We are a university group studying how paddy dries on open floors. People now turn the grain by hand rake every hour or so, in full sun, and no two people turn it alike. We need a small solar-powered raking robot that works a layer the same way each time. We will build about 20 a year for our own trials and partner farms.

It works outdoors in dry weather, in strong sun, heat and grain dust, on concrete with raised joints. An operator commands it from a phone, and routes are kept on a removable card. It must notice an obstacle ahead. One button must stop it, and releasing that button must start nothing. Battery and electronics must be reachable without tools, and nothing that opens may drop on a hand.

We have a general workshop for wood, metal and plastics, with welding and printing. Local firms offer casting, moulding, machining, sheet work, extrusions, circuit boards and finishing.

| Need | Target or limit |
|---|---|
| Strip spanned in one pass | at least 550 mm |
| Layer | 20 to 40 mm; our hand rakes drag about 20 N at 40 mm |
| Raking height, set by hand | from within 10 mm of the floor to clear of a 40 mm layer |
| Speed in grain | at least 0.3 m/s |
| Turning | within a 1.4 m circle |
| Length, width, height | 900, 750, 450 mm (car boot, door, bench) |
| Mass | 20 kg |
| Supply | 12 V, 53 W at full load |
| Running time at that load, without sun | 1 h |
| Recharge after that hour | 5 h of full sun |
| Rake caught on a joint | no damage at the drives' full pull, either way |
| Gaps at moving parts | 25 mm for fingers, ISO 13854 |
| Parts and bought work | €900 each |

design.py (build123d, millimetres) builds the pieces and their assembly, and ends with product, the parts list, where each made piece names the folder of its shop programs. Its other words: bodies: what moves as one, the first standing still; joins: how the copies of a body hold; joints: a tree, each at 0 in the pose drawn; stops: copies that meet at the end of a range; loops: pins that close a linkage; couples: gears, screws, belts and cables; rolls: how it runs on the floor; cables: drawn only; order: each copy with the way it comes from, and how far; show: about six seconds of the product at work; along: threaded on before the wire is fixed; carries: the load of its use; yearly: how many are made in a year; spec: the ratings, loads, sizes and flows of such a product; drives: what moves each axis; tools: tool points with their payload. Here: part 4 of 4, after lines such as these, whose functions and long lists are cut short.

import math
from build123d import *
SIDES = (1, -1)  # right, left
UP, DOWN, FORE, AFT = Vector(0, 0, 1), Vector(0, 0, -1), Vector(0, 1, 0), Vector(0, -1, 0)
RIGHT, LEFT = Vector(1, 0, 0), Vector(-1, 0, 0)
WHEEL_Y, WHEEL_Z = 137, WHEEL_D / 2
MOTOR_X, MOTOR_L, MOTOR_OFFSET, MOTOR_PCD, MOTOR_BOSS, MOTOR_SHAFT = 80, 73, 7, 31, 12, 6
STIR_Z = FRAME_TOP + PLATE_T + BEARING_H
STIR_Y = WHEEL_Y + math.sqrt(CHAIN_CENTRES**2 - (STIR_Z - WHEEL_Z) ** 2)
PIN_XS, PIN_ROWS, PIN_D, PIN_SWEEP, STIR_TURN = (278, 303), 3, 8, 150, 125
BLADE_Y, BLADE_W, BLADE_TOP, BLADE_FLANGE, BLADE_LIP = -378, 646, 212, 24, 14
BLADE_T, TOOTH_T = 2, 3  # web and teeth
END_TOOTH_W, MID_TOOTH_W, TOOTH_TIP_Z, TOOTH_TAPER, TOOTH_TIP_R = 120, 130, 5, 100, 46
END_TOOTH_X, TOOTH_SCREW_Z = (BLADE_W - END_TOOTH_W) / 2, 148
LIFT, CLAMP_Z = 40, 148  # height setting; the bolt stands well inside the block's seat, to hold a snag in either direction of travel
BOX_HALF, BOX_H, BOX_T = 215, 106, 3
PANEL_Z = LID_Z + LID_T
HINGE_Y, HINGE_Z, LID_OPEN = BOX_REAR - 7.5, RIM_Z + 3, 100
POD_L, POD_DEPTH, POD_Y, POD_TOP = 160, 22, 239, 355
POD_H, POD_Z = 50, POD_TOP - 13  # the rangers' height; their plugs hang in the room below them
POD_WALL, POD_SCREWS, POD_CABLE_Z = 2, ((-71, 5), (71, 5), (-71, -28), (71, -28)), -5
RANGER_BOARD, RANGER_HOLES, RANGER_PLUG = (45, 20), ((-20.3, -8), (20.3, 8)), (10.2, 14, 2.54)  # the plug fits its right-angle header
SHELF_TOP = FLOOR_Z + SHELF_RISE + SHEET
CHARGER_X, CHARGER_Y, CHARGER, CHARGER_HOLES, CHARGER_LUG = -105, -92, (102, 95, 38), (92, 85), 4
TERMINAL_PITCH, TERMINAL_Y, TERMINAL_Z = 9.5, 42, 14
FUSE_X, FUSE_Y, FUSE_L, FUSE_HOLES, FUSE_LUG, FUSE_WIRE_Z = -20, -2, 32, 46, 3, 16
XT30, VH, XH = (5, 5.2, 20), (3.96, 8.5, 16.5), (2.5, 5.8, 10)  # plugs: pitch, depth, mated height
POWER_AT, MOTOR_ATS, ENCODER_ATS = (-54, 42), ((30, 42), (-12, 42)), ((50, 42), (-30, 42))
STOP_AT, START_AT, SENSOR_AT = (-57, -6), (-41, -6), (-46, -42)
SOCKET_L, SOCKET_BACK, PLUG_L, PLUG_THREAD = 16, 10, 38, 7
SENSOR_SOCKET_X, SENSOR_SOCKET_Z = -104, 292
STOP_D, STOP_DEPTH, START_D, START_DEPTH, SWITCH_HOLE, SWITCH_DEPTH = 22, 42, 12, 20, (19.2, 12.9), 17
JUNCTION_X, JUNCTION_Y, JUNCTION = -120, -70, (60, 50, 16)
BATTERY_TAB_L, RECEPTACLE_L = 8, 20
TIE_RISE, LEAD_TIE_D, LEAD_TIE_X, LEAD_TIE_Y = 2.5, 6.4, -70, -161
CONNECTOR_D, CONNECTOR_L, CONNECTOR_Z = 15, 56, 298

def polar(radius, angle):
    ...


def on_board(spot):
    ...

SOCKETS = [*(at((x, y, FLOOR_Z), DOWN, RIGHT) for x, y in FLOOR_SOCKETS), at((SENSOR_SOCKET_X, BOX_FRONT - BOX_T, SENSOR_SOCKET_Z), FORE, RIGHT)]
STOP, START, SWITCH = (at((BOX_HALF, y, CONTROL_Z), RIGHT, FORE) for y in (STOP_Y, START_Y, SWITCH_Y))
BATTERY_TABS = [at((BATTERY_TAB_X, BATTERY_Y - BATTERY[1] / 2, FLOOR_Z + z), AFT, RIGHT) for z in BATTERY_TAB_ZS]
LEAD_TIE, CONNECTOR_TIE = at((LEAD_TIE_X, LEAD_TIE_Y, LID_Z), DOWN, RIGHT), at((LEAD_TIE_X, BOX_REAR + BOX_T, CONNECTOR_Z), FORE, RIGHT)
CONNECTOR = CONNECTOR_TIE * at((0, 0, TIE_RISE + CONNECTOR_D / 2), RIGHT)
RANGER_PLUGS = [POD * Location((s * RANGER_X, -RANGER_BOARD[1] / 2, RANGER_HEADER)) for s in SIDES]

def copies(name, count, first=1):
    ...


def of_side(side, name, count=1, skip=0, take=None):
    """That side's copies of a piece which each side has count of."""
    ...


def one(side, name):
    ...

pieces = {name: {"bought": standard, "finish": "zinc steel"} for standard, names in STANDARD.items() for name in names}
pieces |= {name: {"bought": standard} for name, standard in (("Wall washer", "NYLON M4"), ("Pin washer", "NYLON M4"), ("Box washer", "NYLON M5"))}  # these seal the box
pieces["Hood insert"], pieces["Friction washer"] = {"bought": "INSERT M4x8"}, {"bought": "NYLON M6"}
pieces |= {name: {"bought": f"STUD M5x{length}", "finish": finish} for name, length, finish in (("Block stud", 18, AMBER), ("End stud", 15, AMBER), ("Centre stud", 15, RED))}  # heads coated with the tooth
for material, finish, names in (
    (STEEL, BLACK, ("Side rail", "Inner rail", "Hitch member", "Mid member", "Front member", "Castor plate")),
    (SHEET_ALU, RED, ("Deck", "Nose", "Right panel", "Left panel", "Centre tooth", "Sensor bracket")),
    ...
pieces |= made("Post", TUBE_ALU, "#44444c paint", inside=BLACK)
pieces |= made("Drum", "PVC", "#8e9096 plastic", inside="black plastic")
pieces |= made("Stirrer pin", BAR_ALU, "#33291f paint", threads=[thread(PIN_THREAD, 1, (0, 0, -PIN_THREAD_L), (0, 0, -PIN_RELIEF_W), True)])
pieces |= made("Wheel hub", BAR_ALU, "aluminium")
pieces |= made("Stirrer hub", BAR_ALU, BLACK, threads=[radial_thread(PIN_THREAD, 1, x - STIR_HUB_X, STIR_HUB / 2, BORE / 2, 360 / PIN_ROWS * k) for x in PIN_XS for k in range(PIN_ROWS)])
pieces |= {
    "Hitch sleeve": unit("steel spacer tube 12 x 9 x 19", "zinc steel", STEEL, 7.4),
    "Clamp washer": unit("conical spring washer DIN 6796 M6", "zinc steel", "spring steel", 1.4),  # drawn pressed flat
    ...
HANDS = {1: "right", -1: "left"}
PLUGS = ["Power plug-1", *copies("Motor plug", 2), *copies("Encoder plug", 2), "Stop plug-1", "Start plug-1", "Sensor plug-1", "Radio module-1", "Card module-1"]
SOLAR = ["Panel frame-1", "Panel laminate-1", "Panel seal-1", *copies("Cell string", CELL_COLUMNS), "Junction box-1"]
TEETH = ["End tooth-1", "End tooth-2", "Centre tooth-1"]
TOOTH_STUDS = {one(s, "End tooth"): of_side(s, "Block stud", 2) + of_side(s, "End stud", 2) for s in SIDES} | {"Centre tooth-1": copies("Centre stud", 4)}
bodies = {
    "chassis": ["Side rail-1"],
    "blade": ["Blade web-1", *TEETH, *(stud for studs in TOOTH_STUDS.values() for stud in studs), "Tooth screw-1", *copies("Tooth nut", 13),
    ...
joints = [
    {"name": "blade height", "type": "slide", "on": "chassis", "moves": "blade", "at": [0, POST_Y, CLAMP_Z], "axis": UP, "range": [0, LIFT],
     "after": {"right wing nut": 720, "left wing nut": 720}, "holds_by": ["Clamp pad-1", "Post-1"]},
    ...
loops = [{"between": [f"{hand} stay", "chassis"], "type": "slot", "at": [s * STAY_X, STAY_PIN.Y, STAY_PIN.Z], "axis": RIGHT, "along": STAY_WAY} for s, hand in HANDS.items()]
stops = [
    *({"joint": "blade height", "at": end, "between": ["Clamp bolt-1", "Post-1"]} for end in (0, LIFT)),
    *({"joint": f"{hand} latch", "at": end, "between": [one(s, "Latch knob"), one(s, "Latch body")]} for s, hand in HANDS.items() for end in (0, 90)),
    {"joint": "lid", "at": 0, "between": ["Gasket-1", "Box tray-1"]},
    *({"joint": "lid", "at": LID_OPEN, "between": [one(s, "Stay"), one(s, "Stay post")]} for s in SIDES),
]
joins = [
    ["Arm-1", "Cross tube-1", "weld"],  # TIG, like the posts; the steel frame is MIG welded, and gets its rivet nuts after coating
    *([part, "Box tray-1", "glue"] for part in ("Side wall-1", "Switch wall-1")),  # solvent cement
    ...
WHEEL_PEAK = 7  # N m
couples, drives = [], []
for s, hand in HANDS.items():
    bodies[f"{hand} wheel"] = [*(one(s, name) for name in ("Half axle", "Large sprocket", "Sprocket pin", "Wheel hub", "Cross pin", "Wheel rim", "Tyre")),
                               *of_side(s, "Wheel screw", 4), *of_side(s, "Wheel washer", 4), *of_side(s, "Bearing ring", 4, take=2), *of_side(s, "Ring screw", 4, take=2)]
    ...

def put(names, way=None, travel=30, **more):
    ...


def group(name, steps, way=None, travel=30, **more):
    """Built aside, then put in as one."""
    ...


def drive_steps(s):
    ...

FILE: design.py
def side_steps(s):
    out, hand = RIGHT * s, HANDS[s]
    pins = [put(of_side(s, "Stirrer pin", 2 * PIN_ROWS, skip=2 * k, take=2), Vector(0, *polar(1, STIR_TURN + s * k * 360 / PIN_ROWS)), 60) for k in range(PIN_ROWS)]
    return [
        *group(f"{hand} side", [put(f"{hand.title()} panel-1"), put(of_side(s, "Panel nut", 4), -out, 10), put(of_side(s, "Ledge nut", 3), DOWN, 10)], out, 150),
        put(of_side(s, "Shell bolt", 3), out, 40),
        put(one(s, "Side cover"), out), put(of_side(s, "Cover screw", 2), out), put(one(s, "Shroud"), out, 110), put(of_side(s, "Shroud screw", 2), out, 45),
        put([one(s, "Wheel rim"), one(s, "Tyre")], out, 110), put(of_side(s, "Wheel washer", 4), out), put(of_side(s, "Wheel screw", 4), out),
        *group(f"{hand} drum", [put(one(s, "Drum")), put(one(s, "Drum disc"), -out), put(one(s, "Stirrer hub"), out, 80), *pins], out, 60),
        put(one(s, "Hub screw"), Vector(0, *polar(1, STIR_TURN)), 50),
    ]


def stay_steps(s):
    out, (outer, inner) = RIGHT * s, of_side(s, "Friction washer", 2)
    return [
        *group(f"{HANDS[s]} stay", [put(one(s, "Stay post")), *(put(name, -out, 20) for name in (outer, one(s, "Stay"), inner, one(s, "Wave washer"), one(s, "Post washer"), one(s, "Post nut"))),
                                    put(one(s, "Stay bush"), -out, 10)], out, 10),
        put(one(s, "Stay washer"), out, 10), put(one(s, "Stay screw"), out), put(one(s, "Stay nut"), -out, 12),
    ]


order = [
    put("Mid member-1"), put("Side rail-1", RIGHT), put("Side rail-2", LEFT), put(copies("Hitch member", 2), UP),
    put(copies("Inner rail", 2), UP), put("Front member-1", UP), put(copies("Castor plate", 2), DOWN),
    put(copies("Guard nut", 4) + copies("Axle nut", 8), DOWN), put(copies("Plate nut", 6), UP),
    *(put(of_side(s, "Shell nut", 3), RIGHT * s) for s in SIDES), put(copies("Shell nut", 2, 7), AFT), put(copies("Shell nut", 2, 9), FORE),
    *drive_steps(1), *drive_steps(-1),
    put(copies("Hitch sleeve", 2), UP), put(copies("Saddle", 2), UP),
    *group("rake frame", [put("Cross tube-1"), put("Post-1", RIGHT), put("Post-2", LEFT), put("Arm-1", FORE)], UP, 60),
    put(["Saddle cap-1", "Front cap-1"], UP), put("Hitch washer-2", DOWN), put("Hitch bolt-1", DOWN, 100), put("Deck spacer-1", UP),
    *side_steps(1), *side_steps(-1),
    *group("deck", [put("Deck-1"), put(copies("Deck nut", 4) + copies("Strap nut", 2), DOWN, 10)], UP, 130),
    put(copies("Shell bolt", 2, 7), AFT), put("Nose-1", FORE, 140), put(copies("Shell bolt", 2, 9), FORE), put(copies("Nose screw", 2), UP),
    put("Hitch washer-1", UP), put("Deck bolt-1", UP, 140), put("Hitch nut-1", DOWN),
    *group("box", [
        put("Box tray-1"), put("Switch wall-1", RIGHT), put("Side wall-1", LEFT), put("Connector tie-1", FORE), put("Panel connector-1", RIGHT, 40),
        put(copies("Panel socket", 2), UP), put(copies("Socket nut", 2), DOWN), put("Panel socket-3", AFT), put("Socket nut-3", FORE),
        put("Vent-1", RIGHT), put("Locknut-1", LEFT), put("Vent-2", LEFT), put("Locknut-2", RIGHT),
        put(["Stop button-1", "Start button-1", "Main switch-1"], RIGHT), put(["Stop contact-1", "Start nut-1"], LEFT),
        *(put([one(s, "Latch body"), one(s, "Latch knob")], FORE) for s in SIDES), *(put(copies(name, 2), AFT) for name in ("Latch nut", "Latch hook", "Hook washer", "Hook screw")),
        *group("sensor", [put("Sensor pod-1"), *(step for s in SIDES for step in group(f"{HANDS[s]} ranger", [put(one(s, "Ranger")), put(one(s, "Ranger plug"), DOWN, 10)], AFT)),
                          put(copies("Ranger screw", 4), AFT), put("Sensor bracket-1", AFT), put(copies("Pod screw", 4), AFT)], FORE),
        put(copies("Wall screw", 2), FORE), put(copies("Wall washer", 2), AFT), put(copies("Wall nut", 2), AFT),
    ], UP, 60),
    put(copies("Hinge brace", 2), UP, 110), put(copies("Box washer", 4), UP, 110), put(copies("Box bolt", 4), UP, 110), put(copies("Motor connector", 2), DOWN, 12), put("Sensor connector-1", FORE, 12),
    *group("electronics", [
        put("Shelf-1"), put(copies("Shelf nut", 6) + copies("Standoff", 6), DOWN, 12), put(["Charge controller-1", "Fuse holder-1"], UP), put(copies("Case screw", 6), UP, 50),
        *group("board", [put("Control board-1"), put(PLUGS, UP)], UP), put(copies("Board screw", 6), UP),
    ], UP, 110),
    put(copies("Shelf screw", 4), UP, 110), put(copies("Battery cleat", 2), UP, 110), put("Battery-1", UP, 110), put(copies("Battery receptacle", 2), AFT, 12),
    *group("strap", [put("Battery strap-1"), put("Battery pad-1", DOWN)], UP, 110), put(copies("Strap screw", 2), UP, 110),
    *(put([one(s, "Box leaf"), one(s, "Lid leaf")], AFT) for s in SIDES),
    put(copies("Hinge screw", 4), AFT), put(copies("Wall washer", 4, 3), FORE, 10), put(copies("Wall nut", 4, 3), FORE, 10),
    *group("lid", [
        put("Lid frame-1"), put(["Gasket-1", "Heat shield-1", "Lead tie-1", *copies("Stay bracket", 2), *copies("Keeper", 2)], DOWN),
        put(copies("Angle washer", 8), UP), put(copies("Angle screw", 8), UP), put(copies("Angle nut", 8), DOWN),
        put(SOLAR, UP), put(copies("Frame screw", 4), DOWN), *(step for s in SIDES for step in stay_steps(s)),
    ], path=[FORE * 5.5, UP * 70]),  # set down a little forward, and pushed aft against its hinges
    put(copies("Frame screw", 4, 5), AFT), *(put(one(s, name), RIGHT * s) for s in SIDES for name in ("Pin washer", "Pin screw")),
    *group("blade", [
        put("Blade web-1"),
        *(step for tooth, studs in TOOTH_STUDS.items() for step in group(f"studded {tooth}", [put(tooth), put(studs, AFT, 20)], AFT)),
        *(step for s in SIDES for step in group(f"{HANDS[s]} block", [put(one(s, "Slide block")), put(one(s, "Clamp bolt"), AFT, 90)], FORE)),
        put("Tooth screw-1", AFT), put(copies("Tooth nut", 13), FORE),
    ], AFT, 100),
    put(copies("Clamp pad", 2), FORE, 20), put(copies("Clamp washer", 2), FORE, 20), put(copies("Wing nut", 2), FORE, 15),
]


def cable(d, colour, *stations, body="chassis"):
    return {"d": d, "finish": f"{colour} rubber", "through": [[*station] if len(station) == 3 else [body, *station] for station in stations]}


def terminal(k):
    """The charge controller's terminals: panel + and -, battery + and -, load + and -."""
    return Vector(CHARGER_X + (k - 3) * TERMINAL_PITCH, CHARGER_Y + TERMINAL_Y, SHELF_TOP + TERMINAL_Z)


def plug_top(spot, plug, pin=0):
    return on_board(spot) + Vector(pin * plug[0], 0, plug[2])


def point(place, x, y, z):
    return (place * Location((x, y, z))).position


def over(d, colour, start, way, end, height):
    """A lead that arches over the shelf and drops into a plug on the board."""
    middle = (start + end) / 2
    return cable(d, colour, (start, way), ((middle.X, middle.Y, height), Vector(end.X - start.X, end.Y - start.Y).normalized()), (end, DOWN))


def panel_leads(k, colour):
    """From the junction box through the lid's tie, by a loop that gives the hinge its slack, to the connector on the rear wall, and on to the controller."""
    x, side = terminal(k).X, 1.4 - 2.8 * k
    tie, (inlet, outlet) = point(LEAD_TIE, 0, 0, TIE_RISE + LEAD_TIE_D / 2) + AFT * side, (point(CONNECTOR, 0, 0, end * CONNECTOR_L / 2) + AFT * side for end in SIDES)
    box = Vector(x, JUNCTION_Y - JUNCTION[1] / 2, PANEL_Z + 9)
    return [cable(WIRE, colour, ("lid", box, AFT), ("lid", (x, -136, tie.Z), AFT), ("lid", tie + LEFT * 25, RIGHT), ("lid", tie + RIGHT * 4, RIGHT), ((LEAD_TIE_X + 78, -165 - side, 315), DOWN), (inlet, LEFT)),
            cable(WIRE, colour, (outlet, LEFT), ((x, -140, CONNECTOR_Z), FORE), ((x, -40, CONNECTOR_Z), FORE), ((x, -18, 280), DOWN), (terminal(k), AFT))]


def motor_cables(s):
    """The floor socket's two leads to the board, and the motor's own lead, which is plugged in by the hand hole."""
    k = SIDES.index(s)
    tail, outlet = point(SOCKETS[k], 0, 0, SOCKET_L + PLUG_L - PLUG_THREAD), Vector(s * (MOTOR_X - MOTOR_L + 8), STIR_Y, STIR_Z + MOTOR_OFFSET + 20)
    return [over(4.5, "grey", point(SOCKETS[k], -3, 0, -SOCKET_BACK), UP, plug_top(MOTOR_ATS[k], VH), 308),
            over(3, "grey", point(SOCKETS[k], 3, 0, -SOCKET_BACK), UP, plug_top(ENCODER_ATS[k], XH), 300),
            cable(5.5, "grey", (tail, DOWN), (tail + Vector(-s * 22, 16, -26), (-s, 0.8, 0)), ((s * 60, 150, 196), (-s * 0.6, 1, 0.2)), (outlet + Vector(0, -24, 24), FORE), (outlet, DOWN))]


def ranger_lead(place, *way):
    """Four cores of the sensor cable, which run on in the pod and turn up into a ranger's plug."""
    end = point(place, 0, -RANGER_PLUG[1], 0)
    return cable(2, "black", (POD_INLET + RIGHT * 8, RIGHT), *way, (end + Vector(-17, 0, 3), DOWN), (end + Vector(-8, 0, -8), RIGHT), (end, UP))


# Rails. Panel: 17.2 V, 1.2 A, by its two leads and their connector to the charge controller. Battery: 12 V, 14.4 V on charge, through the 15 A fuse to the controller.
# Load: 20 A from the controller, through the 16 A main switch to the board's 15 A power plug; both motors stalled take 12 A at 14.4 V. Logic: 5 V, 0.5 A from the board's converter.
# Motors: 12 V through the 16 A stop relay and a 3 A fuse each to two 35 A MOSFET bridges with gate drivers, dead time and a shunt, which brake by shorting the motor.
# A motor takes 2.1 A at its rating and 5 to 6 A stalled: the controller cuts a jam after 0.3 s, and failing that the fuse blows within seconds.
# One cable a side carries motor and encoder to its floor socket; from there 2 x 0.75 mm2 go to the VH motor plug and 4 x 0.14 mm2 to the XH encoder plug.
# Stop button: one NC contact feeds the relay's coil and the other enables both bridges, by the stop plug.
# A resistor then drains the bridges' capacitors, so that they can't pull the relay in again: letting the button out starts nothing.
# Start button: by the start plug it charges the bridges through 10 ohm until the relay pulls in and holds itself.
# Rangers: 5 V behind a fuse of their own, and a trigger and an echo each, by the six-core sensor cable and the front socket.
WIRE = 2.6  # 1.5 mm2, with ferrules in the controller's terminals
BATTERY_MINUS, BATTERY_PLUS = (place.position + AFT * RECEPTACLE_L for place in BATTERY_TABS)
FUSE_IN, FUSE_OUT = (Vector(FUSE_X + k * FUSE_L / 2, FUSE_Y, SHELF_TOP + FUSE_WIRE_Z) for k in SIDES)
SWITCH_IN, SWITCH_OUT = (point(SWITCH, k * 3.5, 0, -SWITCH_DEPTH) for k in SIDES)
POD_INLET = Vector(-POD_L / 2, POD_Y + 2.2, POD_Z + POD_CABLE_Z)
cables = [
    *panel_leads(0, "red"), *panel_leads(1, "black"),
    cable(WIRE, "red", (BATTERY_PLUS, AFT), ((-30, 22, 286), RIGHT), ((2, 30, 276), RIGHT), ((18, 14, 264), AFT), (FUSE_IN, LEFT)),
    cable(WIRE, "red", (FUSE_OUT, LEFT), ((-90, -6, 262), LEFT), (terminal(2), AFT)),
    cable(WIRE, "black", (BATTERY_MINUS, AFT), ((-85, 14, 254), (-1, -1, 0.3)), (terminal(3), AFT)),
    cable(WIRE, "red", (terminal(4), FORE), ((-50, 8, 292), RIGHT), ((120, -12, 290), RIGHT), (SWITCH_IN, RIGHT)),
    cable(WIRE, "red", (SWITCH_OUT, LEFT), ((120, -26, 290), LEFT), ((24, -30, 298), LEFT), (plug_top(POWER_AT, XT30, -0.5), DOWN)),
    cable(WIRE, "black", (terminal(5), FORE), ((-62, -24, 280), (1, 0, 0.8)), ((-16, -40, 300), RIGHT), (plug_top(POWER_AT, XT30, 0.5), DOWN)),
    *(over(1.6, "yellow", point(STOP, x, y, -BOX_T - STOP_DEPTH), LEFT, plug_top(STOP_AT, XH, pin), 298) for x, y, pin in ((9, 5, -2), (3, 5, -1), (-3, -5, 1), (-9, -5, 2))),
    *(over(1.6, "green", point(START, 2 * k, 0, -START_DEPTH), LEFT, plug_top(START_AT, XH, -k / 2), 294) for k in SIDES),
    *motor_cables(1), *motor_cables(-1),
    cable(4, "black", (point(SOCKETS[2], 0, 0, -SOCKET_BACK), AFT), ((SENSOR_SOCKET_X, 70, 304), AFT), ((-20, -90, 314), (0.5, -1, 0)), (plug_top(SENSOR_AT, XH), DOWN)),
    cable(4, "black", (point(SOCKETS[2], 0, 0, SOCKET_L + PLUG_L - PLUG_THREAD), FORE), (POD_INLET + Vector(-42, 6, -20), (-0.2, 0, 1)), (POD_INLET + LEFT * 14, RIGHT), (POD_INLET + RIGHT * 8, RIGHT)),
    ranger_lead(RANGER_PLUGS[0], (POD_INLET + RIGHT * 90, RIGHT)), ranger_lead(RANGER_PLUGS[1]),
]

RAKE_DRAG = 20  # N, in 40 mm of paddy
SNAG = 2 * WHEEL_PEAK * 1000 / WHEEL_Z  # N, all that the drives pull, on one tooth caught at a lip in the floor

product = {
    "name": "Solar grain raking robot",
    "yearly": 20,
    "pieces": pieces,
    "bodies": bodies,
    "joins": joins,
    "joints": joints,
    "stops": stops,
    "loops": loops,
    "couples": couples,
    "drives": drives,
    "rolls": {"along": FORE, "wheels": [[f"{hand} {body}", one(s, name)] for s, hand in HANDS.items() for body, name in (("wheel", "Tyre"), ("castor", "Castor wheel"))]},
    "cables": cables,
    "order": order,
    "show": [
        {"move": {"roll": 760}, "seconds": 2, "steady": True},
        {"move": {"right wing nut": 720, "left wing nut": 720, "right latch": 90, "left latch": 90}, "seconds": 0.5},
        {"move": {"blade height": LIFT, "lid": LID_OPEN}, "seconds": 1.2},
        {"move": {"lid": 0}, "seconds": 0.8},
        {"move": {"right wing nut": 0, "left wing nut": 0, "right latch": 0, "left latch": 0}, "seconds": 0.5},
        {"move": {"roll": 380}, "seconds": 1, "steady": True},
    ],
    "tools": [{"on": "Centre tooth-1", "at": [0, BLADE_Y, TOOTH_TIP_Z], "payload_kg": 0}],  # the blade drags and lifts nothing
    "carries": [{"on": TEETH, "newtons": RAKE_DRAG, "way": AFT}],
    "spec": {
        "size": [676, 792, 370], "grams": 18000, "volts": 12, "watts": 53, "run_hours": 1,  # drawn from the battery with both motors at their rating, and without sun
        "loads": [{"joint": f"{hand} wheel", "newton_metres": WHEEL_PEAK} for hand in HANDS.values()]
                 + [{"on": tooth, "newtons": SNAG, "way": AFT, "at": [x, BLADE_Y + TOOTH_T, TOOTH_TIP_Z + 2]} for tooth, x in (("End tooth-1", END_TOOTH_X), ("Centre tooth-1", 0))],
    },
}
